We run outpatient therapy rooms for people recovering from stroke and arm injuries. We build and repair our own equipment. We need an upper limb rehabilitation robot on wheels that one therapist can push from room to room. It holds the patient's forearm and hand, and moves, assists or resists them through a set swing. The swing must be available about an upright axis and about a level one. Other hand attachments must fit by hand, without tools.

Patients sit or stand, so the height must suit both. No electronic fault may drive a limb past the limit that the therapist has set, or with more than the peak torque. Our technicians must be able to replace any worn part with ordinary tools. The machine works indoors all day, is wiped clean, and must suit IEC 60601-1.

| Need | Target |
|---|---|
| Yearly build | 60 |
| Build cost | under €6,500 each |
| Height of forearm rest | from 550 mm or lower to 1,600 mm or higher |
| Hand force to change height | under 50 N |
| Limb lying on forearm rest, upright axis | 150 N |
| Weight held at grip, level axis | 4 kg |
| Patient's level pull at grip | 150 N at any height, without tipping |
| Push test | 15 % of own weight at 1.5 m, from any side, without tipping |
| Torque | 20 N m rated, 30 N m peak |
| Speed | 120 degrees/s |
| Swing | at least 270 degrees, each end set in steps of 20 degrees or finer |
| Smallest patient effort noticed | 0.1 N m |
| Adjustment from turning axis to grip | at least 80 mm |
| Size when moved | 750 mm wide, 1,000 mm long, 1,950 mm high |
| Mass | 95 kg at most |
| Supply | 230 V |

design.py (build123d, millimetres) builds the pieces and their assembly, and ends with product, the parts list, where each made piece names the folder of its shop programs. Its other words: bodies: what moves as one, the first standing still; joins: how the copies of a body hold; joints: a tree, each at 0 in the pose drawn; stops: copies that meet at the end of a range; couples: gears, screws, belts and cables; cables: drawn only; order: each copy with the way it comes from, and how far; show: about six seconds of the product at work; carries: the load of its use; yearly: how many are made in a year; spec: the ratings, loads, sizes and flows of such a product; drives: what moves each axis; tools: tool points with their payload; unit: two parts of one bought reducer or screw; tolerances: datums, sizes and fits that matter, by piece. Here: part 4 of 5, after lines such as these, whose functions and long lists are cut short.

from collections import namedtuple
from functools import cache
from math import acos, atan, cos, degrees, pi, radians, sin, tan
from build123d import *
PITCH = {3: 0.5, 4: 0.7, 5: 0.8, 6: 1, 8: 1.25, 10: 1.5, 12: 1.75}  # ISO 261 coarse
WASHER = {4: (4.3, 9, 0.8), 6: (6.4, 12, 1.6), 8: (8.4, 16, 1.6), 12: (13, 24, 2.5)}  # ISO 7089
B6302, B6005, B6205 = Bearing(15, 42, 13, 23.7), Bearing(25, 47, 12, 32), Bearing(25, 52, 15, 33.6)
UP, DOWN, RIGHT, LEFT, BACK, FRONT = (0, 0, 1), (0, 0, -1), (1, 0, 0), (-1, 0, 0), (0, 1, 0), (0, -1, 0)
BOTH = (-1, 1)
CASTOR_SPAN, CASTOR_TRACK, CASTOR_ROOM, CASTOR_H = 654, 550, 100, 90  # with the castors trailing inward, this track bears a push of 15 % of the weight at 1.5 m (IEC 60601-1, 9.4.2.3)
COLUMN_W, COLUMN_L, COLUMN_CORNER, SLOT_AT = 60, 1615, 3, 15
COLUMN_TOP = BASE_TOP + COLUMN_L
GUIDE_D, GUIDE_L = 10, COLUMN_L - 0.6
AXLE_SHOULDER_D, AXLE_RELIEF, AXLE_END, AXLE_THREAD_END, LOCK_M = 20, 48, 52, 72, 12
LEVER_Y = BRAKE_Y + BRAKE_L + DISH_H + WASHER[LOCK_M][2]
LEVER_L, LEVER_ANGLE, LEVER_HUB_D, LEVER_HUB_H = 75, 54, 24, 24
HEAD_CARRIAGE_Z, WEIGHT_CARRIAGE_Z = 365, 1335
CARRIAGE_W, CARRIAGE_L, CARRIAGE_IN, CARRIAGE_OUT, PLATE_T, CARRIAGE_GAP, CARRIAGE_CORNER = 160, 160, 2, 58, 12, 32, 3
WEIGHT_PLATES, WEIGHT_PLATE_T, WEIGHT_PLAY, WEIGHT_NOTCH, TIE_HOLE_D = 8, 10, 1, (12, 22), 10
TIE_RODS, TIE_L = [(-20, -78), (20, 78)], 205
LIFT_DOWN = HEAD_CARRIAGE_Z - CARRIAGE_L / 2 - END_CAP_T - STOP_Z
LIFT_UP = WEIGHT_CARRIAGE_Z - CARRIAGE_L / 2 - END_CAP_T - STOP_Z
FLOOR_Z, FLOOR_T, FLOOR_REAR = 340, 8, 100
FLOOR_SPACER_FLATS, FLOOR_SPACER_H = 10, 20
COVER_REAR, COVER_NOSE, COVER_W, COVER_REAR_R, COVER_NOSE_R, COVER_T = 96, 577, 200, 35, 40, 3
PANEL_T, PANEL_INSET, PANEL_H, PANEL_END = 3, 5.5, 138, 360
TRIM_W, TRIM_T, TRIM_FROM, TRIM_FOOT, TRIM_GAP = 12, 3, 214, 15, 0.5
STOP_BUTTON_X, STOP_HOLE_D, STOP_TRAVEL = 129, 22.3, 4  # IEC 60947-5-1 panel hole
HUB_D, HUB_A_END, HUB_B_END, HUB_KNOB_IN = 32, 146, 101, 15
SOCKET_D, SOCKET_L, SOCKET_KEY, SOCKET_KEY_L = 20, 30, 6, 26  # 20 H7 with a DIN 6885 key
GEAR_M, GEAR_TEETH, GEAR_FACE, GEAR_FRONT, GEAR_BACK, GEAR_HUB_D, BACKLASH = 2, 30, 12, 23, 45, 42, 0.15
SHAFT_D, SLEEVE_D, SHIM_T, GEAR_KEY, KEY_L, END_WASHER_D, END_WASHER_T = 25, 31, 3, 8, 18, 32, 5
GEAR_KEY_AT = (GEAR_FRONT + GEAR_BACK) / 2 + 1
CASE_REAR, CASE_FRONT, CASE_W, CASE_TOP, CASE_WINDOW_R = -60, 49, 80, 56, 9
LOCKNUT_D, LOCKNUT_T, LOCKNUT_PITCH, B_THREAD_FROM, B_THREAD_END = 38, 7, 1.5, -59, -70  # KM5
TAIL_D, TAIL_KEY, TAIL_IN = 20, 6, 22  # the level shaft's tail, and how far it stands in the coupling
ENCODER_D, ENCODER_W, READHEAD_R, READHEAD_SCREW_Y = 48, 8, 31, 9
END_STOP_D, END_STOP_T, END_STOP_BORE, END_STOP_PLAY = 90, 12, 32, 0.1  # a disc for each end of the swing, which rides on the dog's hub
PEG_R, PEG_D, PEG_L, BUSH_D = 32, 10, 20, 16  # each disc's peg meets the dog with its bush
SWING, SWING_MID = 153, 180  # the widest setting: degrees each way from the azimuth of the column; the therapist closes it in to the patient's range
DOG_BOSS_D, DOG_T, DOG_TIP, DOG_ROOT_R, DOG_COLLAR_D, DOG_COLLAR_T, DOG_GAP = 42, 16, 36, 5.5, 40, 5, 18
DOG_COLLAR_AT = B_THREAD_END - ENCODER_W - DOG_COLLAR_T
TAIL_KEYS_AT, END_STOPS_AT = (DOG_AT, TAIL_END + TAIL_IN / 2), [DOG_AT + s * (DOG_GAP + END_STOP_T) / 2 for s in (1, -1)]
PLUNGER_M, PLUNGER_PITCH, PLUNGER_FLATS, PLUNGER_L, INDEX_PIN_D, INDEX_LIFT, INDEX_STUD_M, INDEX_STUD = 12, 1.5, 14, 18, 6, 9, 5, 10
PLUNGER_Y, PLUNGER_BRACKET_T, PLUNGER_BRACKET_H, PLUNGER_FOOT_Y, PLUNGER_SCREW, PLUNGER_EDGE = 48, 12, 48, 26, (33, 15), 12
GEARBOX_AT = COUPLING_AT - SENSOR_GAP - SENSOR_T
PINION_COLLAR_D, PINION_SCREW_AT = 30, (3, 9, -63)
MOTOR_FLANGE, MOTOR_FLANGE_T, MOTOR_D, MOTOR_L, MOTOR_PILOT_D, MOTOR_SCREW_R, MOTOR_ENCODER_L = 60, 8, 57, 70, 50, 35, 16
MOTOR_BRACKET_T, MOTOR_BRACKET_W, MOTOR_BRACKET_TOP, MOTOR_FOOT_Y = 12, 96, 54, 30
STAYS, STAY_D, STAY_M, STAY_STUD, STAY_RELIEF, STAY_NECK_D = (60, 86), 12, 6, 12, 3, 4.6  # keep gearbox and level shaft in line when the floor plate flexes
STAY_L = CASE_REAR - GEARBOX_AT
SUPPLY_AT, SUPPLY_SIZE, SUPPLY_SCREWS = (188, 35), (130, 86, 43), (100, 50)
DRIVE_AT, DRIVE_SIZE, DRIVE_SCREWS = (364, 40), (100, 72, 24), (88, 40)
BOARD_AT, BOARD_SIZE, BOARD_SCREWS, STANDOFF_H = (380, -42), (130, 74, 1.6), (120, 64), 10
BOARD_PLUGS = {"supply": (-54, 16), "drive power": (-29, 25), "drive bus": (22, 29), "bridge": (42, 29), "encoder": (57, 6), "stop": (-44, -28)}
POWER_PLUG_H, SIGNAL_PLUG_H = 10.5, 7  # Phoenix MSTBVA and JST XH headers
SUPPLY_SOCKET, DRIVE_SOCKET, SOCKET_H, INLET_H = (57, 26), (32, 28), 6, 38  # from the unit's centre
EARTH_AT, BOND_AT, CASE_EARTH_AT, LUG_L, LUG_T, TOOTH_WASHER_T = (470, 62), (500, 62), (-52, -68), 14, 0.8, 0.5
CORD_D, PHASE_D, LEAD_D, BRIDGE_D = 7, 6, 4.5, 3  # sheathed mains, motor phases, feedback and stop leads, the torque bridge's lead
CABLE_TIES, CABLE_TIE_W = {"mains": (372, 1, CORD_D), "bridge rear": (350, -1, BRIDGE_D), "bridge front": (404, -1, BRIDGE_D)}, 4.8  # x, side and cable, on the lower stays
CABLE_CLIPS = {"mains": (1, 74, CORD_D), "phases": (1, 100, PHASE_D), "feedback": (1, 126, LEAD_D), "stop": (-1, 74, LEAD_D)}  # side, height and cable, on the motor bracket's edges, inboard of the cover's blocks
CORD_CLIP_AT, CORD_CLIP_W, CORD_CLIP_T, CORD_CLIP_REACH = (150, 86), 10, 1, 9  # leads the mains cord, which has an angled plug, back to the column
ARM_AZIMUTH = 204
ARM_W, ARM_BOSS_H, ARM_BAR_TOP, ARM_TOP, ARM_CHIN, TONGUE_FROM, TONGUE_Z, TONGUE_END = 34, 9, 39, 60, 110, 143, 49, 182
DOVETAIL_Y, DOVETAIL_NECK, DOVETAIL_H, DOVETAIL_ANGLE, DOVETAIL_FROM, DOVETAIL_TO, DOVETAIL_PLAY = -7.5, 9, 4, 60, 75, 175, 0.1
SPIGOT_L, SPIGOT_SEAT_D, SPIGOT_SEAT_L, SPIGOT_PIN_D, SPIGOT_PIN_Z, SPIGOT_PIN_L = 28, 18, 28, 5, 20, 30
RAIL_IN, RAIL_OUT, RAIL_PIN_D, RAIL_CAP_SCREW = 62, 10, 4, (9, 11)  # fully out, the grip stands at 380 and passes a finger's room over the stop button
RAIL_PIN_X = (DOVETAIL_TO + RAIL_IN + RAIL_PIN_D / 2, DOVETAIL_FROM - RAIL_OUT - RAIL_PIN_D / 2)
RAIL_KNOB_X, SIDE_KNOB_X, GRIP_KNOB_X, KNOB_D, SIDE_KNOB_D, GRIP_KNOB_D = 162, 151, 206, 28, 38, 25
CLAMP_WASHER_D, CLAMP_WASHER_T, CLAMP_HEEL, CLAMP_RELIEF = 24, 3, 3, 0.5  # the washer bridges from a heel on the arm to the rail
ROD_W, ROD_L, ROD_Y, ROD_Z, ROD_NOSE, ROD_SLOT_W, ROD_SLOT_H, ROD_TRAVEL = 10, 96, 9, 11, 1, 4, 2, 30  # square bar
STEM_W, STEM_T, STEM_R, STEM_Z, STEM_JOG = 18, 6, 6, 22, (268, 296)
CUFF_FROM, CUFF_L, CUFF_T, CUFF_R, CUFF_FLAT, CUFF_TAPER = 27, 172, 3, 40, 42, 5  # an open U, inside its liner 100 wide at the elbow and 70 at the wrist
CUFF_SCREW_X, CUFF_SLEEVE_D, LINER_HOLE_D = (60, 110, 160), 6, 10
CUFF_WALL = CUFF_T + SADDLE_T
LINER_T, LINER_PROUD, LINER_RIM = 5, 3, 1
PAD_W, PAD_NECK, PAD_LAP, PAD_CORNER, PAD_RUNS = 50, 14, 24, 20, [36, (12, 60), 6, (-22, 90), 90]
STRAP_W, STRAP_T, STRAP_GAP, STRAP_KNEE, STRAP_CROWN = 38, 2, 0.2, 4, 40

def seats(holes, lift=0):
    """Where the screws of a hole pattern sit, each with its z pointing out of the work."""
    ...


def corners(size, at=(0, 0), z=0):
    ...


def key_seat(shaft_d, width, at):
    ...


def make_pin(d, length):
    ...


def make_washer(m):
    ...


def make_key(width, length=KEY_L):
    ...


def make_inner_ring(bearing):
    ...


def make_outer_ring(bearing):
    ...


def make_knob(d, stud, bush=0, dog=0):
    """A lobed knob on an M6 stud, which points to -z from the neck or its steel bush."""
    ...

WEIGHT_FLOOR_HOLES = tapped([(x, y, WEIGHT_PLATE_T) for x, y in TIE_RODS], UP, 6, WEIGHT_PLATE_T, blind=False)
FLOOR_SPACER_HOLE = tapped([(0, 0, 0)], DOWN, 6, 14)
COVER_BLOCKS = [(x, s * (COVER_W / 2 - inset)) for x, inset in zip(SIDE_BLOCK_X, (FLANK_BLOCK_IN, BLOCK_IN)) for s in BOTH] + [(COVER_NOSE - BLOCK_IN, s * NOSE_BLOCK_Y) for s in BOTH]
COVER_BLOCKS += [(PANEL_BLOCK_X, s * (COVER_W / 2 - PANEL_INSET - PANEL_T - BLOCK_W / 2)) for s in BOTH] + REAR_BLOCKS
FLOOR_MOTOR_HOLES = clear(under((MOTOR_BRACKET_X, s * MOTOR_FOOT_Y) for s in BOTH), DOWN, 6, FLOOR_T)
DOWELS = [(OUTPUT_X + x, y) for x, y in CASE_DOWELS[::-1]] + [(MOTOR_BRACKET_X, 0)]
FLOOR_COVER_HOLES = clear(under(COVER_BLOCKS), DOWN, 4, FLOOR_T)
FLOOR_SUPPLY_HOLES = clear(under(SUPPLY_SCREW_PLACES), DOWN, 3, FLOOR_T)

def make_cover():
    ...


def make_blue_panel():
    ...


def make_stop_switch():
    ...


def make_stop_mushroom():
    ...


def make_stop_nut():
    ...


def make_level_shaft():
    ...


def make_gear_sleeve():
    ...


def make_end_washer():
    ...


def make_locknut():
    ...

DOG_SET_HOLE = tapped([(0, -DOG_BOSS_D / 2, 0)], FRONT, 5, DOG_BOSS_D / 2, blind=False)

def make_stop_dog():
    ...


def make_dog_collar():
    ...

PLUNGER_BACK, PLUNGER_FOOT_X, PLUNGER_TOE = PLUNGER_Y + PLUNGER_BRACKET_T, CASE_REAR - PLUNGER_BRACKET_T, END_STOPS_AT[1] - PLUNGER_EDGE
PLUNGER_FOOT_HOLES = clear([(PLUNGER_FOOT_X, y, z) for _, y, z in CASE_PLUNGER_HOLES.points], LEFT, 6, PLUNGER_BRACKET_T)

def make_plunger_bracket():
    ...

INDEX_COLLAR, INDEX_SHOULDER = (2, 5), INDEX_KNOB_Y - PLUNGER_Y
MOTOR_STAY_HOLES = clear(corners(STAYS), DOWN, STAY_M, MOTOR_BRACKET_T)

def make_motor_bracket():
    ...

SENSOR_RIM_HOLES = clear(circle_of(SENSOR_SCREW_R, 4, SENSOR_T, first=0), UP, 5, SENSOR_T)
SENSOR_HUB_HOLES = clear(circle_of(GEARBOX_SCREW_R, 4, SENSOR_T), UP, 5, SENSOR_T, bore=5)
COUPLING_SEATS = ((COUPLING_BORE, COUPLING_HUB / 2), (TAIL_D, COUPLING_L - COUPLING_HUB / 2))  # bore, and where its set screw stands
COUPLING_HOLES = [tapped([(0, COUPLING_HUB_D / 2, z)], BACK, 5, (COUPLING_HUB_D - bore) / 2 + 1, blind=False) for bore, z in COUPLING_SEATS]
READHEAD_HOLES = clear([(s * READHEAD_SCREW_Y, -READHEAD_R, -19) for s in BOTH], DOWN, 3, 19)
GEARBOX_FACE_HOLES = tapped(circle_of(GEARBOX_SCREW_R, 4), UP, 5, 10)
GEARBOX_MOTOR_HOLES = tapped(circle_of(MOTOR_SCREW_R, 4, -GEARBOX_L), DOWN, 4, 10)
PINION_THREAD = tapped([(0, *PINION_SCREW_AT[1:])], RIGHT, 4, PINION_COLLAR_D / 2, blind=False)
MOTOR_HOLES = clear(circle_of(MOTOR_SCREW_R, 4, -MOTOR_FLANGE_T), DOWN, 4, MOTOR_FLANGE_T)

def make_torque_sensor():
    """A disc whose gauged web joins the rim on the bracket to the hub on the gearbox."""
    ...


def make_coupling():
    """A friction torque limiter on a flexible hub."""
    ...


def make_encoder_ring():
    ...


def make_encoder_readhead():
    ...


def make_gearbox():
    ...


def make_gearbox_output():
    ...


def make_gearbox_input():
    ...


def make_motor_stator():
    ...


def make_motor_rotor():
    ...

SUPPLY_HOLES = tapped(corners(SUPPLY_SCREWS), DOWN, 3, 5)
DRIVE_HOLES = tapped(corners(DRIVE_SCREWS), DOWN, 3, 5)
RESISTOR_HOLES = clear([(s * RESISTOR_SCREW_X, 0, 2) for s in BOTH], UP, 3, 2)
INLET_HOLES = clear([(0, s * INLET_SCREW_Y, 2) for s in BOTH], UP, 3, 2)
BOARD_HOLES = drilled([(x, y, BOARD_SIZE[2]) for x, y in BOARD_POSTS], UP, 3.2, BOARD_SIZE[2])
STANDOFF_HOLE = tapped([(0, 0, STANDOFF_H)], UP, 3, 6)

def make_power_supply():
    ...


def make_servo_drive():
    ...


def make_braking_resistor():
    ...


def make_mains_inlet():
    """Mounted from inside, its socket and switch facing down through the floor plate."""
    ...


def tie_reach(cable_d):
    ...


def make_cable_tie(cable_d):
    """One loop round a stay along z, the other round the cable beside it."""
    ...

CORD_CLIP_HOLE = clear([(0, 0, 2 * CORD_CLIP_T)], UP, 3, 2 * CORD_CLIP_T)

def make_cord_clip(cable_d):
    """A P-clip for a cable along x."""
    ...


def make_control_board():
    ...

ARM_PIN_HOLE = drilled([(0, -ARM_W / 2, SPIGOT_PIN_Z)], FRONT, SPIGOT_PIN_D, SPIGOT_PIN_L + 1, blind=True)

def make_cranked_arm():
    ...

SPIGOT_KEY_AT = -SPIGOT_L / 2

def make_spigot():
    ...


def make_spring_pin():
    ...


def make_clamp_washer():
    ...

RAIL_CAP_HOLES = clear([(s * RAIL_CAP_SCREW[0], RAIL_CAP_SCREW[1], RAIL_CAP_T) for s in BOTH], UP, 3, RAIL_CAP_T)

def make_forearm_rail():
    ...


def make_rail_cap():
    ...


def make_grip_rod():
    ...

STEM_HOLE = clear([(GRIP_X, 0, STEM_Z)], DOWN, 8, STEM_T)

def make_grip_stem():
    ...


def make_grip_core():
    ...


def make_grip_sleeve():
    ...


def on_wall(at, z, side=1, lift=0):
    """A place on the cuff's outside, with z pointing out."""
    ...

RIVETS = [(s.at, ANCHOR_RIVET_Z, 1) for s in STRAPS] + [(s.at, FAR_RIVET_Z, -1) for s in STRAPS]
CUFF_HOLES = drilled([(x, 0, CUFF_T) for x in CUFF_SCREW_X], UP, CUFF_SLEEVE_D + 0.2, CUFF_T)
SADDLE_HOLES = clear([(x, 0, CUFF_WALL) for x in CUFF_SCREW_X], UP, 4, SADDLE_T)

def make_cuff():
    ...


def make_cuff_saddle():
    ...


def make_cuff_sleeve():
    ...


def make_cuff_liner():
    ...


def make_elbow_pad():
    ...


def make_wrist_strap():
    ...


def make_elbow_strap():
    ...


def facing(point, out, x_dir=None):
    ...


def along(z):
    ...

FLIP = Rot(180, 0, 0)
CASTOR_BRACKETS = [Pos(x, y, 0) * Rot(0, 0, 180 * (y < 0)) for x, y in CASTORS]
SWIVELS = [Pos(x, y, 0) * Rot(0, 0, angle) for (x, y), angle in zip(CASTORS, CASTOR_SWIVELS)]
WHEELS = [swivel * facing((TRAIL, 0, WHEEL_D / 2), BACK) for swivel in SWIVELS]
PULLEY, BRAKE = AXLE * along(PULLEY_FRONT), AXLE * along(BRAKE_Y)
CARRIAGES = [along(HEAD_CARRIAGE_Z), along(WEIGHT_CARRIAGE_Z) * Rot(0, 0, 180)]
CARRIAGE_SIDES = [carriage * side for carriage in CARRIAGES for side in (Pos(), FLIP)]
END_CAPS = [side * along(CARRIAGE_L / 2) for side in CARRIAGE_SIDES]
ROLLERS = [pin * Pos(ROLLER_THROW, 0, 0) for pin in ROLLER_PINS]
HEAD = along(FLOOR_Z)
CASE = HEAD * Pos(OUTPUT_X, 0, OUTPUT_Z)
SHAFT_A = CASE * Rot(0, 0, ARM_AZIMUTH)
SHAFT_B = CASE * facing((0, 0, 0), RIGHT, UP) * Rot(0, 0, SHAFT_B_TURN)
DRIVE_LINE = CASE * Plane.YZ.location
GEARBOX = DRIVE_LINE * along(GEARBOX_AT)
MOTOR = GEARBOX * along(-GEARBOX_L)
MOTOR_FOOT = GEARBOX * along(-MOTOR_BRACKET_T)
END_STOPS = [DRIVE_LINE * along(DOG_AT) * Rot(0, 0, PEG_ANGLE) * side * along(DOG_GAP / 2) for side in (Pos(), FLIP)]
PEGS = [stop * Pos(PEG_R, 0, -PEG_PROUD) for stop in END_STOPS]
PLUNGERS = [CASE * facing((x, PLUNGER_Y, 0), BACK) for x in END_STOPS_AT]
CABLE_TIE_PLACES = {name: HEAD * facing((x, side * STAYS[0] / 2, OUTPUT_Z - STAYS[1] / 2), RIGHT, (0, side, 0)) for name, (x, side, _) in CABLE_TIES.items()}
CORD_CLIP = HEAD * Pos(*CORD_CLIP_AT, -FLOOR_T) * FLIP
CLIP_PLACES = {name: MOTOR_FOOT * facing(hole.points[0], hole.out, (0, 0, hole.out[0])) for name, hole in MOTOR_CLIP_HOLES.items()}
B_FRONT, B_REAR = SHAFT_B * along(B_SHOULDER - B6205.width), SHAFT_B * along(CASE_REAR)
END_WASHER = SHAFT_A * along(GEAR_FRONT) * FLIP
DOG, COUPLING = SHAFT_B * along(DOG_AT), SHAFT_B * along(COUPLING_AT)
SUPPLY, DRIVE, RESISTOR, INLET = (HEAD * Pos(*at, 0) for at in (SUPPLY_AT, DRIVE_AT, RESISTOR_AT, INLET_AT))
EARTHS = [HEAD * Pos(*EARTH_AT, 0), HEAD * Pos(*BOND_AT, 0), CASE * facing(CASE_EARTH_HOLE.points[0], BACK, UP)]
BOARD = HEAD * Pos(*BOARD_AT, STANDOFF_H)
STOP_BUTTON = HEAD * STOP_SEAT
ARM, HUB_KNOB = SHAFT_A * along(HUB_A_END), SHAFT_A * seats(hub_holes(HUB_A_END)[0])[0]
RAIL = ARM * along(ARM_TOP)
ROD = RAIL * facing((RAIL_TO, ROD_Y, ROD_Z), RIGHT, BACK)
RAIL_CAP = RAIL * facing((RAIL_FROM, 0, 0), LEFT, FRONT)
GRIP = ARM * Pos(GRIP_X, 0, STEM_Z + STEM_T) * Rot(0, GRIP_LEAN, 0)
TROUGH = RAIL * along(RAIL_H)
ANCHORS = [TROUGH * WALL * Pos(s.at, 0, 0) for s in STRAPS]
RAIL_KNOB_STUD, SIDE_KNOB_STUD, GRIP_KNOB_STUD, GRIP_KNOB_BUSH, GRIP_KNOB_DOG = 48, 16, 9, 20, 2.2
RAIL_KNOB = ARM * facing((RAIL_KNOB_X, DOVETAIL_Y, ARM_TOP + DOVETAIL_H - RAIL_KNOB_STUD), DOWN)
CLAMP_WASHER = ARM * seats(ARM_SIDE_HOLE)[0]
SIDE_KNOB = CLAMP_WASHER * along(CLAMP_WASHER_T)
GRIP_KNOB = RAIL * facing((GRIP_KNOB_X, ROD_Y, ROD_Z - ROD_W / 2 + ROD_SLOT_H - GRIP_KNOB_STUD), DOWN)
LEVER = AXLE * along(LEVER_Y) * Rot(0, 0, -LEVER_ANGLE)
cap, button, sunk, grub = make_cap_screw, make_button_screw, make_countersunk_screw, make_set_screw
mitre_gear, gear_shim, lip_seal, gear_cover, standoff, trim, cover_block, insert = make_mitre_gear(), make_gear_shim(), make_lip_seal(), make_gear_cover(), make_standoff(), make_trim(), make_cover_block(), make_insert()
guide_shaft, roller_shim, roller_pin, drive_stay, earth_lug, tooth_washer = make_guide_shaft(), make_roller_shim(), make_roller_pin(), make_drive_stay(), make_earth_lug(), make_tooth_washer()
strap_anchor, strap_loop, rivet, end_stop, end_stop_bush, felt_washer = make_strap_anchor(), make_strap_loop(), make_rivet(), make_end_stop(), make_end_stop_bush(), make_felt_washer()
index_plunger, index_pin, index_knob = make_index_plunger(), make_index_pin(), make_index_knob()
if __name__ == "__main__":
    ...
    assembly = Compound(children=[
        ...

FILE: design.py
        *[place * gear_shim for place in (SHAFT_A * along(GEAR_BACK), SHAFT_B * along(-GEAR_FRONT), SHAFT_B * along(-GEAR_BACK - SHIM_T))],  # Gear shim
        *[place * key_seat(SHAFT_D, GEAR_KEY, GEAR_KEY_AT) * make_key(GEAR_KEY) for place in (SHAFT_A, SHAFT_B * FLIP)],  # Gear key
        END_WASHER * make_end_washer(),  # End washer-1
        END_WASHER * along(END_WASHER_T) * sunk(6, 16),  # Shaft end screw, thread lock-1
        SHAFT_B * make_level_shaft(),  # Level shaft-1
        B_FRONT * make_inner_ring(B6205),  # Front bearing inner-1
        B_FRONT * make_outer_ring(B6205),  # Front bearing outer-1
        B_REAR * make_inner_ring(B6005),  # Rear bearing inner-1
        B_REAR * make_outer_ring(B6005),  # Rear bearing outer-1
        SHAFT_B * along(SHIM_T - GEAR_FRONT) * make_gear_sleeve(),  # Gear sleeve-1
        B_REAR * along(-LOCKNUT_T) * make_locknut(),  # Locknut-1
        SHAFT_B * along(B_THREAD_END - ENCODER_W) * make_encoder_ring(),  # Encoder ring-1
        DRIVE_LINE * along(CASE_REAR) * make_encoder_readhead(),  # Encoder readhead-1
        *[DRIVE_LINE * along(CASE_REAR) * seat * cap(3, 25) for seat in seats(READHEAD_HOLES)],  # Readhead screw
        SHAFT_B * along(DOG_COLLAR_AT) * make_dog_collar(),  # Dog collar-1
        DOG * make_stop_dog(),  # Stop dog-1
        *[SHAFT_B * key_seat(TAIL_D, TAIL_KEY, at) * make_key(TAIL_KEY) for at in TAIL_KEYS_AT],  # Tail key
        DOG * seats(DOG_SET_HOLE, 10 - (DOG_BOSS_D - TAIL_D) / 2)[0] * grub(5, 10),  # Dog set screw, thread lock-1
        *[place * end_stop for place in END_STOPS],  # End stop
        *[place * make_pin(PEG_D, PEG_L) for place in PEGS],  # End stop peg
        *[place * end_stop_bush for place in PEGS],  # End stop bush
        *[place * along(END_STOP_T) * felt_washer for place in END_STOPS],  # Felt washer
        CASE * make_plunger_bracket(),  # Plunger bracket-1
        *[CASE * seat * cap(6, 25) for seat in seats(PLUNGER_FOOT_HOLES)],  # Plunger bracket screw, thread lock
        *[place * index_plunger for place in PLUNGERS],  # Index plunger
        *[place * index_pin for place in PLUNGERS],  # Index pin
        *[place * along(INDEX_SHOULDER) * index_knob for place in PLUNGERS],  # Index knob
        COUPLING * make_coupling(),  # Coupling-1
        *[COUPLING * facing((0, bore / 2 + 10, z), BACK) * grub(5, 10) for bore, z in COUPLING_SEATS],  # Coupling set screw, thread lock
        MOTOR_FOOT * make_motor_bracket(),  # Motor bracket-1
        *[HEAD * seat * cap(6, 20) for seat in seats(FLOOR_MOTOR_HOLES)],  # Motor bracket screw
        *[GEARBOX * seat * drive_stay for seat in map(Pos, corners(STAYS))],  # Drive stay
        *[MOTOR_FOOT * seat * cap(STAY_M, 25) for seat in seats(MOTOR_STAY_HOLES)],  # Stay screw
        GEARBOX * make_torque_sensor(),  # Torque sensor-1
        *[GEARBOX * seat * cap(5, 20) for seat in seats(SENSOR_RIM_HOLES)],  # Torque sensor screw, thread lock
        GEARBOX * make_gearbox(),  # Gearbox-1
        SHAFT_B * along(GEARBOX_AT) * make_gearbox_output(),  # Gearbox output-1
        GEARBOX * make_gearbox_input(),  # Gearbox input-1
        GEARBOX * facing(PINION_SCREW_AT, RIGHT) * cap(4, 12),  # Pinion clamp screw, thread lock-1
        *[GEARBOX * seat * cap(5, 16) for seat in seats(SENSOR_HUB_HOLES)],  # Gearbox screw
        MOTOR * make_motor_stator(),  # Motor stator-1
        MOTOR * make_motor_rotor(),  # Motor rotor-1
        *[MOTOR * seat * cap(4, 16) for seat in seats(MOTOR_HOLES)],  # Motor screw
        SUPPLY * make_power_supply(),  # Power supply-1
        DRIVE * make_servo_drive(),  # Servo drive-1
        *[HEAD * seat * button(3, 12) for seat in seats(FLOOR_SUPPLY_HOLES)],  # Electrics screw
        RESISTOR * make_braking_resistor(),  # Braking resistor-1
        *[RESISTOR * seat * button(3, 8) for seat in seats(RESISTOR_HOLES)],  # Resistor screw
        INLET * make_mains_inlet(),  # Mains inlet-1
        *[INLET * seat * button(3, 8) for seat in seats(INLET_HOLES)],  # Inlet screw
        *[place * make_cord_clip(CORD_D) for place in (CORD_CLIP, CLIP_PLACES["mains"])],  # Cord clip
        CLIP_PLACES["phases"] * make_cord_clip(PHASE_D),  # Phase clip-1
        *[CLIP_PLACES[name] * make_cord_clip(LEAD_D) for name in ("feedback", "stop")],  # Lead clip
        *[place * seats(CORD_CLIP_HOLE)[0] * button(3, 8) for place in (CORD_CLIP, *CLIP_PLACES.values())],  # Cord clip screw
        CABLE_TIE_PLACES["mains"] * make_cable_tie(CORD_D),  # Cable tie-1
        *[CABLE_TIE_PLACES[name] * make_cable_tie(BRIDGE_D) for name in ("bridge rear", "bridge front")],  # Lead tie
        *[place * tooth_washer for place in EARTHS],  # Earth washer
        *[place * along(TOOTH_WASHER_T) * earth_lug for place in EARTHS],  # Earth lug
        *[place * along(TOOTH_WASHER_T + LUG_T) * cap(4, 8) for place in EARTHS],  # Earth screw
        *[BOARD * Pos(x, y, -STANDOFF_H) * standoff for x, y, _ in BOARD_HOLES.points],  # Standoff
        BOARD * make_control_board(),  # Control board-1
        *[BOARD * seat * button(3, 6) for seat in seats(BOARD_HOLES)],  # Board screw
        HEAD * make_cover(),  # Cover-1
        HEAD * make_blue_panel(),  # Blue panel-1
        *[HEAD * Plane.XZ.offset(y).location * trim for y in (COVER_W / 2 - PANEL_INSET, PANEL_INSET - COVER_W / 2 - TRIM_T)],  # Trim
        *[HEAD * Pos(x, y, 0) * cover_block for x, y in COVER_BLOCKS],  # Cover block
        *[HEAD * Pos(x, y, 0) * FLIP * insert for x, y in COVER_BLOCKS],  # Cover insert
        *[HEAD * seat * button(4, 14) for seat in seats(FLOOR_COVER_HOLES)],  # Cover screw
        STOP_BUTTON * make_stop_switch(),  # Stop switch-1
        STOP_BUTTON * make_stop_mushroom(),  # Stop button-1
        STOP_BUTTON * along(-COVER_T - 6) * make_stop_nut(),  # Stop switch nut-1
        HUB_KNOB * make_knob(KNOB_D, HUB_D),  # Hub knob-1
        ARM * make_cranked_arm(),  # Cranked arm-1
        ARM * make_spigot(),  # Spigot-1
        ARM * seats(ARM_PIN_HOLE, -SPIGOT_PIN_L)[0] * make_spring_pin(),  # Spigot pin-1
        ARM * key_seat(SOCKET_D, SOCKET_KEY, SPIGOT_KEY_AT) * make_key(SOCKET_KEY),  # Spigot key-1
        RAIL_KNOB * make_knob(KNOB_D, RAIL_KNOB_STUD),  # Rail knob-1
        CLAMP_WASHER * make_clamp_washer(),  # Clamp washer-1
        SIDE_KNOB * make_knob(SIDE_KNOB_D, SIDE_KNOB_STUD),  # Side knob-1
        RAIL * make_forearm_rail(),  # Forearm rail-1
        *[RAIL * Pos(x, DOVETAIL_Y, 1) * make_pin(RAIL_PIN_D, 16) for x in RAIL_PIN_X],  # Rail stop pin
        RAIL_CAP * make_rail_cap(),  # Rail cap-1
        *[RAIL_CAP * seat * button(3, 10) for seat in seats(RAIL_CAP_HOLES)],  # Rail cap screw
        GRIP_KNOB * make_knob(GRIP_KNOB_D, GRIP_KNOB_STUD, GRIP_KNOB_BUSH, GRIP_KNOB_DOG),  # Grip knob-1
        ROD * make_grip_rod(),  # Grip rod-1
        ARM * make_grip_stem(),  # Grip stem-1
        ROD * along(STEM_T) * make_washer(6),  # Stem washer-1
        ROD * along(STEM_T + WASHER[6][2]) * cap(6, 16),  # Stem screw, thread lock-1
        GRIP * make_grip_core(),  # Grip core-1
        GRIP * make_grip_sleeve(),  # Grip sleeve-1
        ARM * seats(STEM_HOLE)[0] * button(8, 20),  # Grip screw, thread lock-1
        TROUGH * make_cuff(),  # Cuff-1
        *[TROUGH * seat * make_cuff_sleeve() for seat in seats(CUFF_HOLES, -CUFF_T)],  # Cuff sleeve
        TROUGH * make_cuff_saddle(),  # Cuff saddle-1
        *[TROUGH * seat * make_washer(4) for seat in seats(SADDLE_HOLES)],  # Cuff washer
        *[TROUGH * seat * button(4, 14) for seat in seats(SADDLE_HOLES, WASHER[4][2])],  # Cuff screw
        TROUGH * make_cuff_liner(),  # Cuff liner-1
        TROUGH * Pos(CUFF_FROM + PAD_LAP, 0, CUFF_WALL + LINER_T) * Rot(0, 0, 180) * make_elbow_pad(),  # Elbow pad-1
        TROUGH * make_wrist_strap(),  # Wrist strap-1
        TROUGH * make_elbow_strap(),  # Elbow strap-1
        *[place * strap_anchor for place in ANCHORS],  # Strap anchor
        *[place * strap_loop for place in ANCHORS],  # Strap loop
        *[TROUGH * on_wall(*at, STRAP_T - 0.2).location * rivet for at in RIVETS],  # Strap rivet
    ])


# ---------------------------------------------------------------- the product


def each(name, last=1, first=1):
    return [f"{name}-{k}" for k in range(first, last + 1)]


def ones(*names):
    return [f"{name}-1" for name in names]


def made(name, material, finish, **more):
    return {name: {"folder": name.lower().replace(" ", "_"), "material": material, "finish": finish, **more}}


def standard(size, *names):
    return {name: {"bought": size} for name in names}


def unit(sold_as, name, material, finish, grams, **more):
    return {name: {"bought": sold_as, "material": material, "finish": finish, "grams": grams, **more}}


def thread(male, d, start, end, pitch=None):
    return {"male": male, "d": d, "pitch": pitch or PITCH[d], "from": list(start), "to": list(end)}


def on_axis(male, d, start, end, pitch=None):
    return [thread(male, d, (0, 0, start), (0, 0, end), pitch)]


def taps(*patterns):
    return [thread(False, h.d, p, Vector(p) - Vector(h.out) * h.depth) for h in patterns if h.kind == "tap" for p in h.points]


def spot(place, *point):
    return [round(v, 3) for v in (place * Pos(*point or (0, 0, 0))).position]


def way(place, direction=UP):
    return [round(v, 5) for v in (place * Pos(*direction)).position - place.position]


def joint(name, kind, on, place, direction=UP, **more):
    return {"name": name, "type": kind, "on": on, "moves": name, "at": spot(place), "axis": way(place, direction), **more}


def hand_screw(name, on, place, m, travel):
    """A knob or lever, which unscrews by so many millimetres until it comes free."""
    return joint(name, "screw", on, place, pitch=PITCH[m], range=[0, round(360 * travel / PITCH[m], -1)], comes_out=True)


def put(copies, direction=None, travel=40, **more):
    step = {"put": [copies] if isinstance(copies, str) else copies, **more}
    return step if direction is None else {**step, "from": list(direction), "travel": travel}


def built(name, steps, direction=None, travel=40, **more):
    return [{"group": name, "steps": steps}, put(f"@{name}", direction, travel, **more)]


def cable(d, finish, start, *rest, first="head", frame=HEAD):
    """A cable in the head, from a (point, heading) on the first body through points to a (point, heading)."""
    line = [Vector(p) for p in (start[0], *rest[:-1], rest[-1][0])]
    ways = [start[1], *(((b - a).normalized() + (c - b).normalized()).normalized() for a, b, c in zip(line, line[1:], line[2:])), rest[-1][1]]
    return {"d": d, "finish": finish, "through": [["head" if k else first, spot(frame, *p), way(frame, w)] for k, (p, w) in enumerate(zip(line, ways))]}


def coil(centre, start, end, step=60):
    """Points round a line along x through a (y, z), between two (x, radius, angle from +y)."""
    count = round((end[2] - start[2]) / step)
    marks = [Vector(start) + (Vector(end) - Vector(start)) * k / count for k in range(count + 1)]
    return [(x, centre[0] + radius * cos(radians(angle)), centre[1] + radius * sin(radians(angle))) for x, radius, angle in marks]


def tied(name, run=1):
    """A cable's two points at its tie, running toward +x or -x."""
    return [spot(HEAD.inverse() * CABLE_TIE_PLACES[name], tie_reach(CABLE_TIES[name][2]), 0, s * run * CABLE_TIE_W / 2) for s in BOTH]


def clipped(name, run=1):
    """A cable's two points at its clip, running toward +x or -x."""
    side, _, d = CABLE_CLIPS[name]
    return [spot(HEAD.inverse() * CLIP_PLACES[name], s * side * run * MOTOR_BRACKET_T / 2, CORD_CLIP_REACH, d / 2 + CORD_CLIP_T) for s in BOTH]


def wires(d, colours, pitch, *route):
    """Single cores side by side along one route."""
    return [cable(d, f"{colour} plastic", *route, frame=HEAD * Pos(Vector(pitch) * (k - (len(colours) - 1) / 2))) for k, colour in enumerate(colours)]


def plug(name):
    height = POWER_PLUG_H if name in ("supply", "drive power") else SIGNAL_PLUG_H
    return BOARD_AT[0] + BOARD_PLUGS[name][0], BOARD_AT[1] + BOARD_PLUGS[name][1], STANDOFF_H + BOARD_SIZE[2] + height


def drive_socket(column, row):
    return DRIVE_AT[0] + column * DRIVE_SOCKET[0], DRIVE_AT[1] + row * DRIVE_SOCKET[1], DRIVE_SIZE[2] + SOCKET_H


def supply_socket(row):
    return SUPPLY_AT[0] + SUPPLY_SOCKET[0], SUPPLY_AT[1] + row * SUPPLY_SOCKET[1], SUPPLY_SIZE[2] + SOCKET_H


def lug(k):
    return spot(HEAD.inverse() * EARTHS[k - 1], 2 - LUG_L, 0, TOOTH_WASHER_T + LUG_T)


def motor_socket(z):
    return spot(HEAD.inverse() * MOTOR, MOTOR_D / 2 + 8, 0, z - MOTOR_L)


STEEL, TURNED, ALUMINIUM, STAINLESS = "mild steel S235", "free-cutting steel 11SMnPb30", "aluminium 6061-T6", "stainless steel 303"
WHITE, BLUE, BLACK, BRIGHT, ZINC = "#e9e9e9 paint", "#1c55a0 paint", "black plastic", "aluminium", "zinc steel"
CASTOR = "twin-wheel swivel castor 75 mm with brake, M12 stem, 70 kg"
ROLLER = "profiled track roller LFR 5201-10 2Z, 12 x 35 x 15.9, for a 10 mm shaft"
GEARBOX_NAME = "planetary gearbox size 60, 100:1, 32 N m, 10 arcmin"
MOTOR_NAME = "brushless servo motor 24 V 125 W 3000 rpm 0.4 N m, with Hall sensors and incremental encoder"
ENCODER = "absolute magnetic ring encoder 17 bit, 5 V supply, SPI with 3.3 V LVTTL lines"
STOP_NAME = "emergency stop button 22 mm, latching, 2 NC contacts, 24 V 3 A"

PLUNGER = "index plunger M12x1.5, hardened pin 6 x 9, spring return without rest position, M5 stud for a knob"
ANCHOR = "strap anchor with 38 mm loop"
PULLEY_BEARING = "deep-groove ball bearing 6302 2RS, 15 x 42 x 13"
TOWER_BEARING = "angular contact ball bearing 7205 B 2RS UL, 25 x 52 x 15, universally matched for light preload"  # back to back, on spacers of one length

PIECES = {
    **made("Base plate", STEEL, "#dededc paint"), **made("Castor bracket", STEEL, BLUE), **made("Castor arm", STEEL, BLUE), **made("Stop post", TURNED, ZINC),
    **made("Column", "aluminium 6063-T6", BRIGHT), **made("Top housing", STEEL, BLUE), **made("Top side", STEEL, BLUE),
    **made("Pulley", ALUMINIUM, BRIGHT), **made("Pulley flange", "aluminium 5052-H32", BRIGHT), **made("Pulley spacer", TURNED, "blackened steel"),
    **made("Pulley axle", STAINLESS, "stainless steel", threads=on_axis(True, LOCK_M, AXLE_END, AXLE_THREAD_END)), **made("Brake disc", TURNED, ZINC),
    **made("Brake spring", "spring steel", "steel"),
    **made("Carriage plate", ALUMINIUM, BRIGHT), **made("Roller housing", ALUMINIUM, BRIGHT), **made("Roller pin", TURNED, "blackened steel"), **made("End cap", "PETG", BLACK),
    **made("Belt seat", ALUMINIUM, BRIGHT), **made("Belt clamp", STEEL, ZINC),
    **made("Weight box", STEEL, WHITE), **made("Weight floor", STEEL, WHITE, threads=taps(WEIGHT_FLOOR_HOLES)), **made("Weight plate", STEEL, ZINC), **made("Weight lid", STEEL, WHITE),
    **made("Head bracket", STEEL, WHITE), **made("Floor plate", ALUMINIUM, "#6b5142 paint"),
    **made("Gear housing", ALUMINIUM, BRIGHT), **made("Gear cover", "aluminium 5052-H32", BRIGHT), **made("End plate", ALUMINIUM, BRIGHT),
    **made("Bearing tower", ALUMINIUM, BRIGHT), **made("Tower cap", ALUMINIUM, BRIGHT), **made("Motor bracket", ALUMINIUM, BRIGHT),
    **made("Drive stay", TURNED, "blackened steel", threads=on_axis(True, STAY_M, STAY_L + STAY_RELIEF, STAY_L + STAY_STUD)),
    **made("End stop", ALUMINIUM, BRIGHT), **made("Stop dog", TURNED, "blackened steel"), **made("Dog collar", TURNED, "blackened steel"), **made("Index knob", "acetal (POM)", BLACK),
    **made("Plunger bracket", ALUMINIUM, BRIGHT, threads=[thread(False, PLUNGER_M, (x, PLUNGER_BACK, 0), (x, PLUNGER_Y, 0), PLUNGER_PITCH) for x in END_STOPS_AT]),
    **made("Vertical shaft", STAINLESS, "stainless steel"), **made("Level shaft", STAINLESS, "stainless steel", threads=on_axis(True, SHAFT_D, B_THREAD_END, B_THREAD_FROM, LOCKNUT_PITCH)),
    **made("Inner spacer", TURNED, "blackened steel"), **made("Outer spacer", TURNED, "blackened steel"), **made("Gear sleeve", TURNED, "blackened steel"),
    **made("Gear shim", TURNED, "blackened steel"), **made("End washer", TURNED, "blackened steel"),
    **made("Control board", "FR4", "green"),
    **made("Cover", "ABS V0", "#f2f2f4 plastic"), **made("Blue panel", "ABS V0", "#1b1848 plastic"), **made("Trim", "acrylic", "#8b8b88 plastic"), **made("Cover block", "ABS V0", "white plastic"),
    **made("Cranked arm", ALUMINIUM, WHITE), **made("Spigot", STAINLESS, "stainless steel"), **made("Clamp washer", STAINLESS, "stainless steel"),
    **made("Forearm rail", ALUMINIUM, BRIGHT), **made("Rail cap", "acetal (POM)", BLACK), **made("Grip rod", STAINLESS, "stainless steel"),
    **made("Grip stem", "stainless steel 304", "stainless steel"), **made("Grip core", ALUMINIUM, BRIGHT), **made("Grip sleeve", "rubber EPDM", "#2b3668 plastic"),
    **made("Cuff", "ABS", "#7f9cba plastic"), **made("Cuff saddle", "aluminium 5052-H32", BRIGHT), **made("Cuff liner", "foam", "#1f5a9a plastic"), **made("Elbow pad", "foam", "#1f5a9a plastic"),
    **made("Wrist strap", "fabric", "#1d2f86 plastic"), **made("Elbow strap", "fabric", "#1d2f86 plastic"),
    **standard("ISO7380 M3x6", "Gear cover screw", "Board screw"), **standard("ISO7380 M3x8", "Top side screw", "Pulley flange screw", "Resistor screw", "Inlet screw", "Cord clip screw"),
    **standard("ISO7380 M3x10", "Rail cap screw"), **standard("ISO7380 M3x12", "Electrics screw"), **standard("ISO7380 M4x14", "Cover screw", "Cuff screw"),
    **standard("ISO7380 M6x16", "Stop post screw"), **standard("ISO7380 M8x16", "Castor bracket screw"),
    **standard("ISO7380 M8x20", "Gear housing screw", "Grip screw, thread lock"), **standard("ISO7380 M8x25", "Column top screw"),
    **standard("ISO4762 M3x25", "Readhead screw"), **standard("ISO4762 M4x8", "Earth screw"), **standard("ISO4762 M4x12", "End cap screw", "End plate screw", "Pinion clamp screw, thread lock"), **standard("ISO4762 M4x16", "Motor screw"),
    **standard("ISO4762 M4x20", "Belt clamp screw"), **standard("ISO4762 M5x16", "Tower screw", "Gearbox screw"),
    **standard("ISO4762 M5x20", "Torque sensor screw, thread lock"), **standard("ISO4762 M6x16", "Stem screw, thread lock"),
    **standard("ISO4762 M6x20", "Roller housing screw", "Motor bracket screw", "Floor screw"), **standard("ISO4762 M6x25", "Stay screw", "Plunger bracket screw, thread lock"),
    **standard("ISO4762 M8x16", "Weight screw, thread lock"), **standard("ISO4762 M8x20", "Head bracket screw"), **standard("ISO4762 M8x30", "Column foot screw"),
    **standard("ISO10642 M4x12", "Axle screw"), **standard("ISO10642 M4x14", "Belt end screw"), **standard("ISO10642 M4x16", "Tower cap screw"),
    **standard("ISO10642 M6x16", "Shaft end screw, thread lock"), **standard("ISO10642 M6x40", "Roller screw, thread lock"),
    **standard("ISO4026 M5x10", "Dog set screw, thread lock", "Coupling set screw, thread lock"),
    **standard("ISO2338 4x16", "Rail stop pin"), **standard("ISO2338 6x16", "Dowel"), **standard("ISO2338 8x16", "Ledge pin"), **standard("ISO2338 8x26", "Brake pin"), **standard("ISO2338 10x20", "End stop peg"),
    **standard("ISO7089 M4", "Cuff washer"), **standard("ISO7089 M6", "Stack washer", "Stem washer"), **standard("ISO7089 M8", "Weight washer", "Head bracket washer"), **standard("ISO7089 M12", "Lever washer"),
    **standard("ISO4032 M6", "Stack nut"), **standard("DIN1587 M6", "Lid nut"), **standard("DIN1587 M12", "Castor nut, thread lock"), **standard(f"ROD M6x{TIE_L}", "Tie rod"),
    **standard("INSERT M4x6", "Cover insert"), **standard("RIVET 4x8", "Strap rivet"),
    **standard("BEARING 6205", "Front bearing inner", "Front bearing outer"), **standard("BEARING 6005", "Rear bearing inner", "Rear bearing outer"),
    **unit(PULLEY_BEARING, "Pulley bearing inner", "steel", "steel", 26), **unit(PULLEY_BEARING, "Pulley bearing outer", "steel", "steel", 56),
    **unit(TOWER_BEARING, "Tower bearing inner", "steel", "steel", 40), **unit(TOWER_BEARING, "Tower bearing outer", "steel", "steel", 90),
    **unit(CASTOR, "Castor stem", "steel", ZINC, 60, threads=on_axis(True, 12, CASTOR_H, CASTOR_H + 24)), **unit(CASTOR, "Castor body", "PA6", "#e6e4dc plastic", 130),
    **unit(CASTOR, "Castor wheels", "PA6", "#eeeeec plastic", 90), **unit(CASTOR, "Castor tyre", "polyurethane", "#2c3336 plastic", 20),
    **unit("polyurethane buffer 11 x 12 with M6 stud", "Buffer", "polyurethane", "#a89a4a plastic", 4, threads=on_axis(True, 6, 0, -7)),
    **unit("clamp lever M12 female, 75 mm", "Lock lever", "zinc", BLACK, 110, threads=on_axis(False, LOCK_M, 0, LEVER_HUB_H - 5)),
    **unit("moulded friction lining ring 77 x 57 x 2, friction 0.4", "Brake lining", "bakelite", "#3a332c plastic", 8),
    **unit("disc spring DIN 2093 A 25, 25 x 12.2 x 1.5", "Disc spring", "spring steel", "blackened steel", 4.4),
    **unit("hexagon standoff M6 x 20, male-female", "Floor spacer", "steel", "blackened steel", 12, threads=on_axis(True, 6, FLOOR_SPACER_H, FLOOR_SPACER_H + FLOOR_T) + taps(FLOOR_SPACER_HOLE)),
    **unit("timing belt T10, 25 wide, polyurethane with steel cords, open length 1880", "Belt", "TPU", "#d9d8d0 plastic", 210),
    **unit(f"hardened guide shaft 10 h6 in its clamp profile for slot 8, {GUIDE_L:.0f} long", "Guide shaft", "steel", "steel", 1070),
    **unit(ROLLER, "Roller", "steel", "steel", 48), **unit(ROLLER, "Roller core", "steel", "steel", 18), **unit("shim ring DIN 988 10x16x1", "Roller shim", "steel", "steel", 1),
    **unit("lip seal 32 x 42 x 4 NBR", "Lip seal", "rubber NBR", "black rubber", 4),
    **unit("mitre gear module 2, 30 teeth, hardened, bore 25 H7 with keyway", "Mitre gear", "case-hardening steel 16MnCr5", "blackened steel", 230),
    **unit("parallel key DIN 6885 A 8x7x18", "Gear key", "steel C45", "steel", 7), **unit("parallel key DIN 6885 A 6x6x18", "Tail key", "steel C45", "steel", 5),
    **unit("parallel key DIN 6885 A 6x6x18", "Spigot key", "steel C45", "steel", 5), **unit("spring pin ISO 8752 5x30", "Spigot pin", "spring steel", "steel", 3),
    **unit("self-locking shaft nut M25x1.5, KM5 size", "Locknut", "steel", ZINC, 30, threads=on_axis(False, SHAFT_D, 0, LOCKNUT_T, LOCKNUT_PITCH)),
    **unit(ENCODER, "Encoder ring", "steel", "blackened steel", 80), **unit(ENCODER, "Encoder readhead", "aluminium", "green plastic", 15),
    **unit("polyurethane bush 10 x 16 x 8, 92 Shore A", "End stop bush", "polyurethane", "#a89a4a plastic", 1), **unit("soft felt washer 32 x 40 x 3, self-adhesive", "Felt washer", "felt", "white plastic", 0.3),
    **unit(PLUNGER, "Index plunger", "steel", "blackened steel", 11, threads=on_axis(True, PLUNGER_M, PLUNGER_BRACKET_T, 0, PLUNGER_PITCH)),
    **unit(PLUNGER, "Index pin", "steel", "steel", 9, threads=on_axis(True, INDEX_STUD_M, INDEX_SHOULDER, INDEX_SHOULDER + INDEX_STUD)),
    **unit("strain-gauge reaction torque sensor 50 N m, 0.05 %, disc 90 x 12, cross loads compensated, 5 V bridge", "Torque sensor", "aluminium", BRIGHT, 165),
    **unit("friction slip coupling 58 x 62 with flexible hub, bores 14 and 20 with keyways, set to 30 N m", "Coupling", "steel", "blackened steel", 520, threads=taps(*COUPLING_HOLES)),
    **unit(GEARBOX_NAME, "Gearbox", "steel", "blackened steel", 700, threads=taps(GEARBOX_FACE_HOLES, GEARBOX_MOTOR_HOLES)),
    **unit(GEARBOX_NAME, "Gearbox output", "steel", "steel", 330), **unit(GEARBOX_NAME, "Gearbox input", "steel", "steel", 100, threads=taps(PINION_THREAD)),
    **unit(MOTOR_NAME, "Motor stator", "aluminium", "black paint", 750), **unit(MOTOR_NAME, "Motor rotor", "steel", "steel", 300),
    **unit("medical power supply 230 V to 24 V 300 W, enclosed, IEC 60601-1", "Power supply", "aluminium", BRIGHT, 520, threads=taps(SUPPLY_HOLES)),
    **unit("brushless servo drive 24 V, 8 A, 15 A peak, with braking chopper, normally closed 2 ohm dynamic brake and safe torque off", "Servo drive", "aluminium", "black paint", 200, threads=taps(DRIVE_HOLES)),
    **unit("braking resistor 10 ohm 50 W, aluminium housed", "Braking resistor", "aluminium", "#b8963c paint", 35),
    **unit("IEC C14 mains inlet 250 V 4 A with cord lock, switch, two fuses and medical filter", "Mains inlet", "PA6", BLACK, 70),
    **unit("earth ring terminal M4", "Earth lug", "copper", "tin", 0.7), **unit("serrated lock washer DIN 6798 A 4.3", "Earth washer", "steel", ZINC, 0.1),
    **unit("double-loop cable tie 4.8", "Cable tie", "PA6", BLACK, 1), **unit("double-loop cable tie 4.8 for a 3 mm lead", "Lead tie", "PA6", BLACK, 1),
    **unit("P-clip for a 7 mm cord, M3", "Cord clip", "PA6", BLACK, 1), **unit("P-clip for a 6 mm cable, M3", "Phase clip", "PA6", BLACK, 1), **unit("P-clip for a 4.5 mm cable, M3", "Lead clip", "PA6", BLACK, 1),
    **unit("hexagon standoff M3 x 10, male-female", "Standoff", "brass", "brass", 2, threads=on_axis(True, 3, 0, -6) + taps(STANDOFF_HOLE)),
    **unit(STOP_NAME, "Stop switch", "PA6", BLACK, 35, threads=on_axis(True, 22, 0, -14, 1)), **unit(STOP_NAME, "Stop button", "PA6", "#c0281e plastic", 12),
    **unit("panel nut M22x1", "Stop switch nut", "PA6", BLACK, 2, threads=on_axis(False, 22, 0, 6, 1)),
    **unit("lobed knob 28 with stud M6x32", "Hub knob", "PA6", BLACK, 16, threads=on_axis(True, 6, 0, -HUB_D)),
    **unit("lobed knob 28 with stud M6x48", "Rail knob", "PA6", BLACK, 20, threads=on_axis(True, 6, 0, -RAIL_KNOB_STUD)),
    **unit("lobed knob 38 with stud M6x16", "Side knob", "PA6", BLACK, 20, threads=on_axis(True, 6, 0, -SIDE_KNOB_STUD)),
    **unit("lobed knob 25 with long bush and dog-point stud M6x9", "Grip knob", "PA6", BLACK, 22, threads=on_axis(True, 6, 0, GRIP_KNOB_DOG - GRIP_KNOB_STUD)),
    **unit("spacer sleeve 4.3 x 6 x 3", "Cuff sleeve", "brass", "brass", 0.35), **unit(ANCHOR, "Strap anchor", "TPU", BLACK, 3), **unit(ANCHOR, "Strap loop", "steel", "chrome", 5),
}


def share(name, count, k):
    """The k-th lot of so many copies."""
    return each(name, count * k, count * (k - 1) + 1)


def carriage_copies(k):
    counts = {"Carriage plate": 1, "Belt clamp": 1, "Belt seat": 1, "Belt clamp screw": 4, "Belt end screw": 2, "Ledge pin": 1, "Roller housing": 2, "Roller housing screw": 8,
              "Roller core": 4, "Roller shim": 4, "Roller pin": 4, "Roller screw, thread lock": 4, "End cap": 2, "End cap screw": 4}
    return [copy for name, count in counts.items() for copy in share(name, count, k)]


def carriage_steps(k):
    carriage, sides = CARRIAGES[k - 1], (2 * k - 1, 2 * k)
    steps = [put(f"Carriage plate-{k}"), put(f"Ledge pin-{k}", way(carriage, LEFT))]
    for n in sides:
        side = CARRIAGE_SIDES[n - 1]
        rollers = [put([f"Roller-{r}", f"Roller core-{r}"], way(side, FRONT), 60) for r in (2 * n - 1, 2 * n)]
        shims, pins, screws = (put(share(name, 2, n), way(side, LEFT), 50) for name in ("Roller shim", "Roller pin", "Roller screw, thread lock"))
        steps += built(f"roller housing {n}", [put(f"Roller housing-{n}"), shims, *rollers, pins, screws], way(carriage, LEFT))
    steps += [put(share("Roller housing screw", 8, k), way(carriage, RIGHT))]
    for n in sides:
        steps += [put(f"End cap-{n}", way(END_CAPS[n - 1])), put(share("End cap screw", 2, n), way(END_CAPS[n - 1]))]
    return built(f"carriage {k}", steps, UP, COLUMN_TOP - carriage.position.Z + CARRIAGE_L)


def belt_end_steps(k):
    """The carriage stands lower while the belt's end is clamped in the open; raised again, its ledge pin finds the seat's slot."""
    outward = way(CARRIAGES[k - 1], RIGHT)
    lowered = {copy: [0, 0, -CARRIAGE_L] for copy in carriage_copies(k) + share("Roller", 4, k) if not copy.startswith("Belt")}
    return [put(f"Belt clamp-{k}", FRONT, 60, aside={**lowered, "Belt-1": [3 * v for v in outward]}), put(f"Belt seat-{k}", outward, aside=lowered),
            put(share("Belt end screw", 2, k), outward, aside=lowered), put(share("Belt clamp screw", 4, k), outward)]


def end_stop_steps(k):
    stop = END_STOPS[k - 1]
    return built(f"end stop {k}", [put(f"End stop-{k}"), put(f"End stop peg-{k}", way(stop, DOWN)), put(f"End stop bush-{k}", way(stop, DOWN)), put(f"Felt washer-{k}", way(stop))], way(stop))


TWO, FOUR = range(1, 3), range(1, 5)
BODIES = {
    "frame": [],
    **{f"castor {k}": [f"Castor body-{k}"] for k in FOUR},
    **{f"wheel {k}": [f"Castor wheels-{k}", *each("Castor tyre", 2 * k, 2 * k - 1)] for k in FOUR},
    "pulley": [*ones("Pulley", "Pulley flange"), *each("Pulley flange screw", 3), *each("Pulley bearing outer", 2)],
    "height lock": ones("Lock lever"),
    "counterweight": [*carriage_copies(2), *ones("Weight floor", "Weight box", "Weight lid"), *each("Weight washer", 4), *each("Weight screw, thread lock", 4), *each("Weight plate", WEIGHT_PLATES),
                      *each("Tie rod", 2), *each("Stack washer", 2), *each("Stack nut", 2), *each("Lid nut", 2)],
    "head": [*carriage_copies(1), *ones("Head bracket", "Floor plate", "Gear housing", "End plate", "Bearing tower", "Tower cap", "Outer spacer", "Front bearing outer", "Rear bearing outer", "Encoder readhead",
                                        "Plunger bracket", "Motor bracket", "Torque sensor", "Gearbox", "Motor stator", "Power supply", "Servo drive", "Braking resistor", "Mains inlet",
                                        "Phase clip", "Cable tie", "Control board", "Cover", "Blue panel", "Stop switch", "Stop switch nut"),
             *each("Dowel", len(DOWELS)), *each("Cord clip screw", len(CABLE_CLIPS) + 1),
             *(c for name in ("Gear cover", "Lip seal", "Tower bearing outer", "Readhead screw", "Plunger bracket screw, thread lock", "Index plunger", "Motor bracket screw", "Resistor screw", "Inlet screw",
                              "Cord clip", "Lead clip", "Lead tie", "Trim") for c in each(name, 2)),
             *(c for name in ("Earth washer", "Earth lug", "Earth screw") for c in each(name, len(EARTHS))),
             *(c for name in ("Head bracket washer", "Head bracket screw", "Gear housing screw", "Tower screw", "Tower cap screw", "Drive stay", "Stay screw", "Torque sensor screw, thread lock", "Gearbox screw", "Motor screw") for c in each(name, 4)),
             *(c for name in ("Floor spacer", "Floor screw", "End plate screw", "Standoff", "Board screw") for c in each(name, 6)), *each("Gear cover screw", 8), *each("Electrics screw", 8),
             *(c for name in ("Cover block", "Cover insert", "Cover screw") for c in each(name, len(COVER_BLOCKS)))],
    **{f"roller {k}": [f"Roller-{k}"] for k in range(1, 9)},
    "stop button": ones("Stop button"),
    "rotor": ones("Motor rotor", "Gearbox input", "Pinion clamp screw, thread lock"),
    "output B": [*ones("Level shaft", "Front bearing inner", "Rear bearing inner", "Gear sleeve", "Locknut", "Encoder ring", "Dog collar", "Stop dog", "Dog set screw, thread lock", "Coupling", "Gearbox output"),
                 "Mitre gear-2", *each("Gear shim", 3, 2), "Gear key-2", *each("Tail key", 2), *each("Coupling set screw, thread lock", 2)],
    **{f"end stop {k}": [f"{name}-{k}" for name in ("End stop", "End stop peg", "End stop bush", "Felt washer")] for k in TWO},
    **{f"index pin {k}": [f"Index pin-{k}", f"Index knob-{k}"] for k in TWO},
    "output A": [*ones("Vertical shaft", "Inner spacer", "Mitre gear", "Gear shim", "Gear key", "End washer", "Shaft end screw, thread lock"), *each("Tower bearing inner", 2)],
    "hub knob": ones("Hub knob"),
    "attachment": ones("Cranked arm", "Spigot", "Spigot pin", "Spigot key", "Clamp washer"),
    "rail knob": ones("Rail knob"), "side knob": ones("Side knob"), "grip knob": ones("Grip knob"),
    "rail": [*ones("Forearm rail", "Rail cap", "Cuff", "Cuff saddle", "Cuff liner", "Elbow pad", "Wrist strap", "Elbow strap"), *each("Rail stop pin", 2), *each("Rail cap screw", 2), *each("Cuff screw", len(CUFF_SCREW_X)),
             *each("Cuff sleeve", len(CUFF_SCREW_X)), *each("Cuff washer", len(CUFF_SCREW_X)), *each("Strap anchor", 2), *each("Strap loop", 2), *each("Strap rivet", 4)],
    "grip": ones("Grip rod", "Grip stem", "Stem washer", "Stem screw, thread lock", "Grip core", "Grip sleeve", "Grip screw, thread lock"),
}

JOINS = [
    *([f"Castor arm-{k}", f"Castor bracket-{k}", "weld"] for k in FOUR), ["Weight floor-1", "Weight box-1", "weld"],  # MIG fillets, their beads left out
    *([f"Pulley bearing outer-{k}", "Pulley-1", "press"] for k in (1, 2)),  # the inner rings slide on, and the brake spring holds them against the axle's shoulder
    *([f"Brake pin-{k}", "Brake disc-1", "press"] for k in (1, 2)), ["Brake lining-1", "Brake disc-1", "glue"],
    *([f"Ledge pin-{k}", f"Carriage plate-{k}", "press"] for k in (1, 2)), *([f"Dowel-{k}", "Gear housing-1" if k < 3 else "Motor bracket-1", "press"] for k in (1, 2, 3)),
    ["Encoder ring-1", "Level shaft-1", "glue"],
    *([f"{name}-{k}", f"{seat}-{k}", how] for k in TWO for name, seat, how in (("End stop peg", "End stop", "press"), ("End stop bush", "End stop peg", "glue"), ("Felt washer", "End stop", "glue"))),
    ["Cable tie-1", "Drive stay-3", "tie"], *([tie, "Drive stay-1", "tie"] for tie in each("Lead tie", 2)),
    ["Lip seal-1", "Tower cap-1", "press"], ["Lip seal-2", "End plate-1", "press"], ["Gearbox input-1", "Motor rotor-1", "clamp"],
    ["Blue panel-1", "Cover-1", "glue"], *([f"Trim-{k}", "Blue panel-1", "glue"] for k in (1, 2)),
    *([f"Cover block-{k}", "Cover-1" if k <= 6 else "Blue panel-1", "glue"] for k in range(1, len(COVER_BLOCKS) + 1)),
    *([f"Cover insert-{k}", f"Cover block-{k}", "press"] for k in range(1, len(COVER_BLOCKS) + 1)),  # melted in with a hot tip
    ["Spigot-1", "Cranked arm-1", "glue"], ["Spigot pin-1", "Cranked arm-1", "press"], ["Spigot key-1", "Spigot-1", "glue"],
    *([pin, "Forearm rail-1", "press"] for pin in each("Rail stop pin", 2)), ["Grip sleeve-1", "Grip core-1", "glue"],
    ["Cuff liner-1", "Cuff saddle-1", "glue"], ["Elbow pad-1", "Cuff liner-1", "glue"],
]

SWING_ENDS = [SWING_MID - ARM_AZIMUTH + s * SWING for s in BOTH]
JOINTS = [
    joint("head", "slide", "frame", CARRIAGES[0], range=[-LIFT_DOWN, LIFT_UP], after={"height lock": 90}, holds_by=["Brake lining-1", "Pulley-1"]),
    joint("counterweight", "slide", "frame", along(WEIGHT_CARRIAGE_Z), range=[-LIFT_UP, LIFT_DOWN]),
    joint("pulley", "hinge", "frame", PULLEY, DOWN),
    hand_screw("height lock", "frame", LEVER, LOCK_M, AXLE_THREAD_END - LEVER_Y),
    joint("output A", "hinge", "head", CASE, range=SWING_ENDS),
    joint("output B", "hinge", "head", SHAFT_B, range=SWING_ENDS),
    joint("rotor", "hinge", "head", MOTOR),
    *(joint(f"index pin {k}", "slide", "head", place, range=[0, INDEX_LIFT]) for k, place in enumerate(PLUNGERS, 1)),
    *(joint(f"end stop {k}", "hinge", "head", DRIVE_LINE * along(at), range=[-end for end in SWING_ENDS[::-1]], after={f"index pin {k}": INDEX_LIFT}, holds_by=[f"Index pin-{k}", f"End stop-{k}"])
      for k, at in enumerate(END_STOPS_AT, 1)),
    joint("stop button", "slide", "head", STOP_BUTTON, range=[-STOP_TRAVEL, 0]),
    hand_screw("hub knob", "output A", HUB_KNOB, 6, HUB_D),
    joint("attachment", "slide", "output A", ARM, range=[0, SPIGOT_L], after={"hub knob": 360 * HUB_D / PITCH[6]}, comes_out=True, holds_by="hand"),
    hand_screw("rail knob", "attachment", RAIL_KNOB, 6, ARM_TOP + DOVETAIL_H - TONGUE_Z),
    hand_screw("side knob", "attachment", SIDE_KNOB, 6, SIDE_KNOB_STUD - CLAMP_WASHER_T),
    joint("rail", "slide", "attachment", RAIL, RIGHT, range=[-RAIL_IN, RAIL_OUT], after={"rail knob": 180, "side knob": 180}, holds_by=["Rail knob-1", "Forearm rail-1"]),
    hand_screw("grip knob", "rail", GRIP_KNOB, 6, ROD_Z - ROD_W / 2 + ROD_SLOT_H),
    joint("grip", "slide", "rail", ROD, range=[0, ROD_TRAVEL], after={"grip knob": 180}, holds_by=["Grip knob-1", "Grip rod-1"]),
    *(joint(f"roller {k}", "hinge", "head" if k <= 4 else "counterweight", place) for k, place in enumerate(ROLLERS, 1)),
    *(joint(f"castor {k}", "hinge", "frame", place) for k, place in enumerate(SWIVELS, 1)),
    *(joint(f"wheel {k}", "hinge", f"castor {k}", place) for k, place in enumerate(WHEELS, 1)),
]

ORDER = [
    put("Base plate-1"),
    *(step for k in FOUR for step in built(f"castor bracket {k}", [put(f"Castor bracket-{k}"), put(f"Castor arm-{k}", UP)], way(CASTOR_BRACKETS[k - 1], BACK), 80)),
    put(each("Castor bracket screw", 8), DOWN),
    *(put([f"Castor stem-{k}", f"Castor body-{k}", f"Castor wheels-{k}", *each("Castor tyre", 2 * k, 2 * k - 1)], DOWN) for k in FOUR), put(each("Castor nut, thread lock", 4), UP),
    put("Column-1", UP), put(each("Column foot screw", 4), DOWN), put(each("Guide shaft", 4), UP, COLUMN_L),
    put(each("Stop post", 2), UP), put(each("Stop post screw", 2), DOWN), put(each("Buffer", 2), UP),
    *carriage_steps(1), *carriage_steps(2),
    put("Top housing-1", UP), put(each("Column top screw", 4), path=[[0, 0, 30], [80, 0, 0]]),
    *built("brake", [put("Brake disc-1"), put(each("Brake pin", 2), BACK), put("Brake lining-1", FRONT), put("Brake spring-1", FRONT)], path=[[0, -12, 0], [100, 0, 0]]),
    *built("pulley", [put("Pulley-1"), put(["Pulley bearing inner-2", "Pulley bearing outer-2"], FRONT), put("Pulley spacer-1", FRONT), put(ones("Pulley bearing inner", "Pulley bearing outer"), FRONT),
                      put("Pulley flange-1", FRONT), put(each("Pulley flange screw", 3), FRONT)], path=[[0, -5, 0], [100, 0, 0]]),
    put("Pulley axle-1", FRONT, 130), put(each("Axle screw", 3), FRONT), put("Disc spring-1", BACK), put("Lever washer-1", BACK), put("Lock lever-1", BACK),
    put("Belt-1", in_place="threaded"), *belt_end_steps(1), *belt_end_steps(2),
    put("Top side-1", LEFT), put(each("Top side screw", 4), LEFT), put("Top side-2", RIGHT), put(each("Top side screw", 8, 5), RIGHT),
    *built("weight box", [put("Weight floor-1"), put("Weight box-1", UP)], LEFT),
    put(each("Weight washer", 4), path=[[-10, 0, 0], [0, 0, 200]]), put(each("Weight screw, thread lock", 4), path=[[-30, 0, 0], [0, 0, 200]]),
    put("Head bracket-1", RIGHT), put(each("Head bracket washer", 4), RIGHT), put(each("Head bracket screw", 4), RIGHT),
    *built("head", [
        put("Floor plate-1"), put(each("Floor spacer", 6), DOWN), put("Cord clip-1", DOWN), put("Cord clip screw-1", DOWN),
        put("Power supply-1", UP), put("Servo drive-1", UP), put(each("Electrics screw", 8), DOWN), put("Braking resistor-1", UP), put(each("Resistor screw", 2), UP),
        put("Mains inlet-1", UP), put(each("Inlet screw", 2), UP), *(put(each(name, 2), UP) for name in ("Earth washer", "Earth lug", "Earth screw")),
        put(each("Standoff", 6), UP), put("Control board-1", UP), put(each("Board screw", 6), UP),
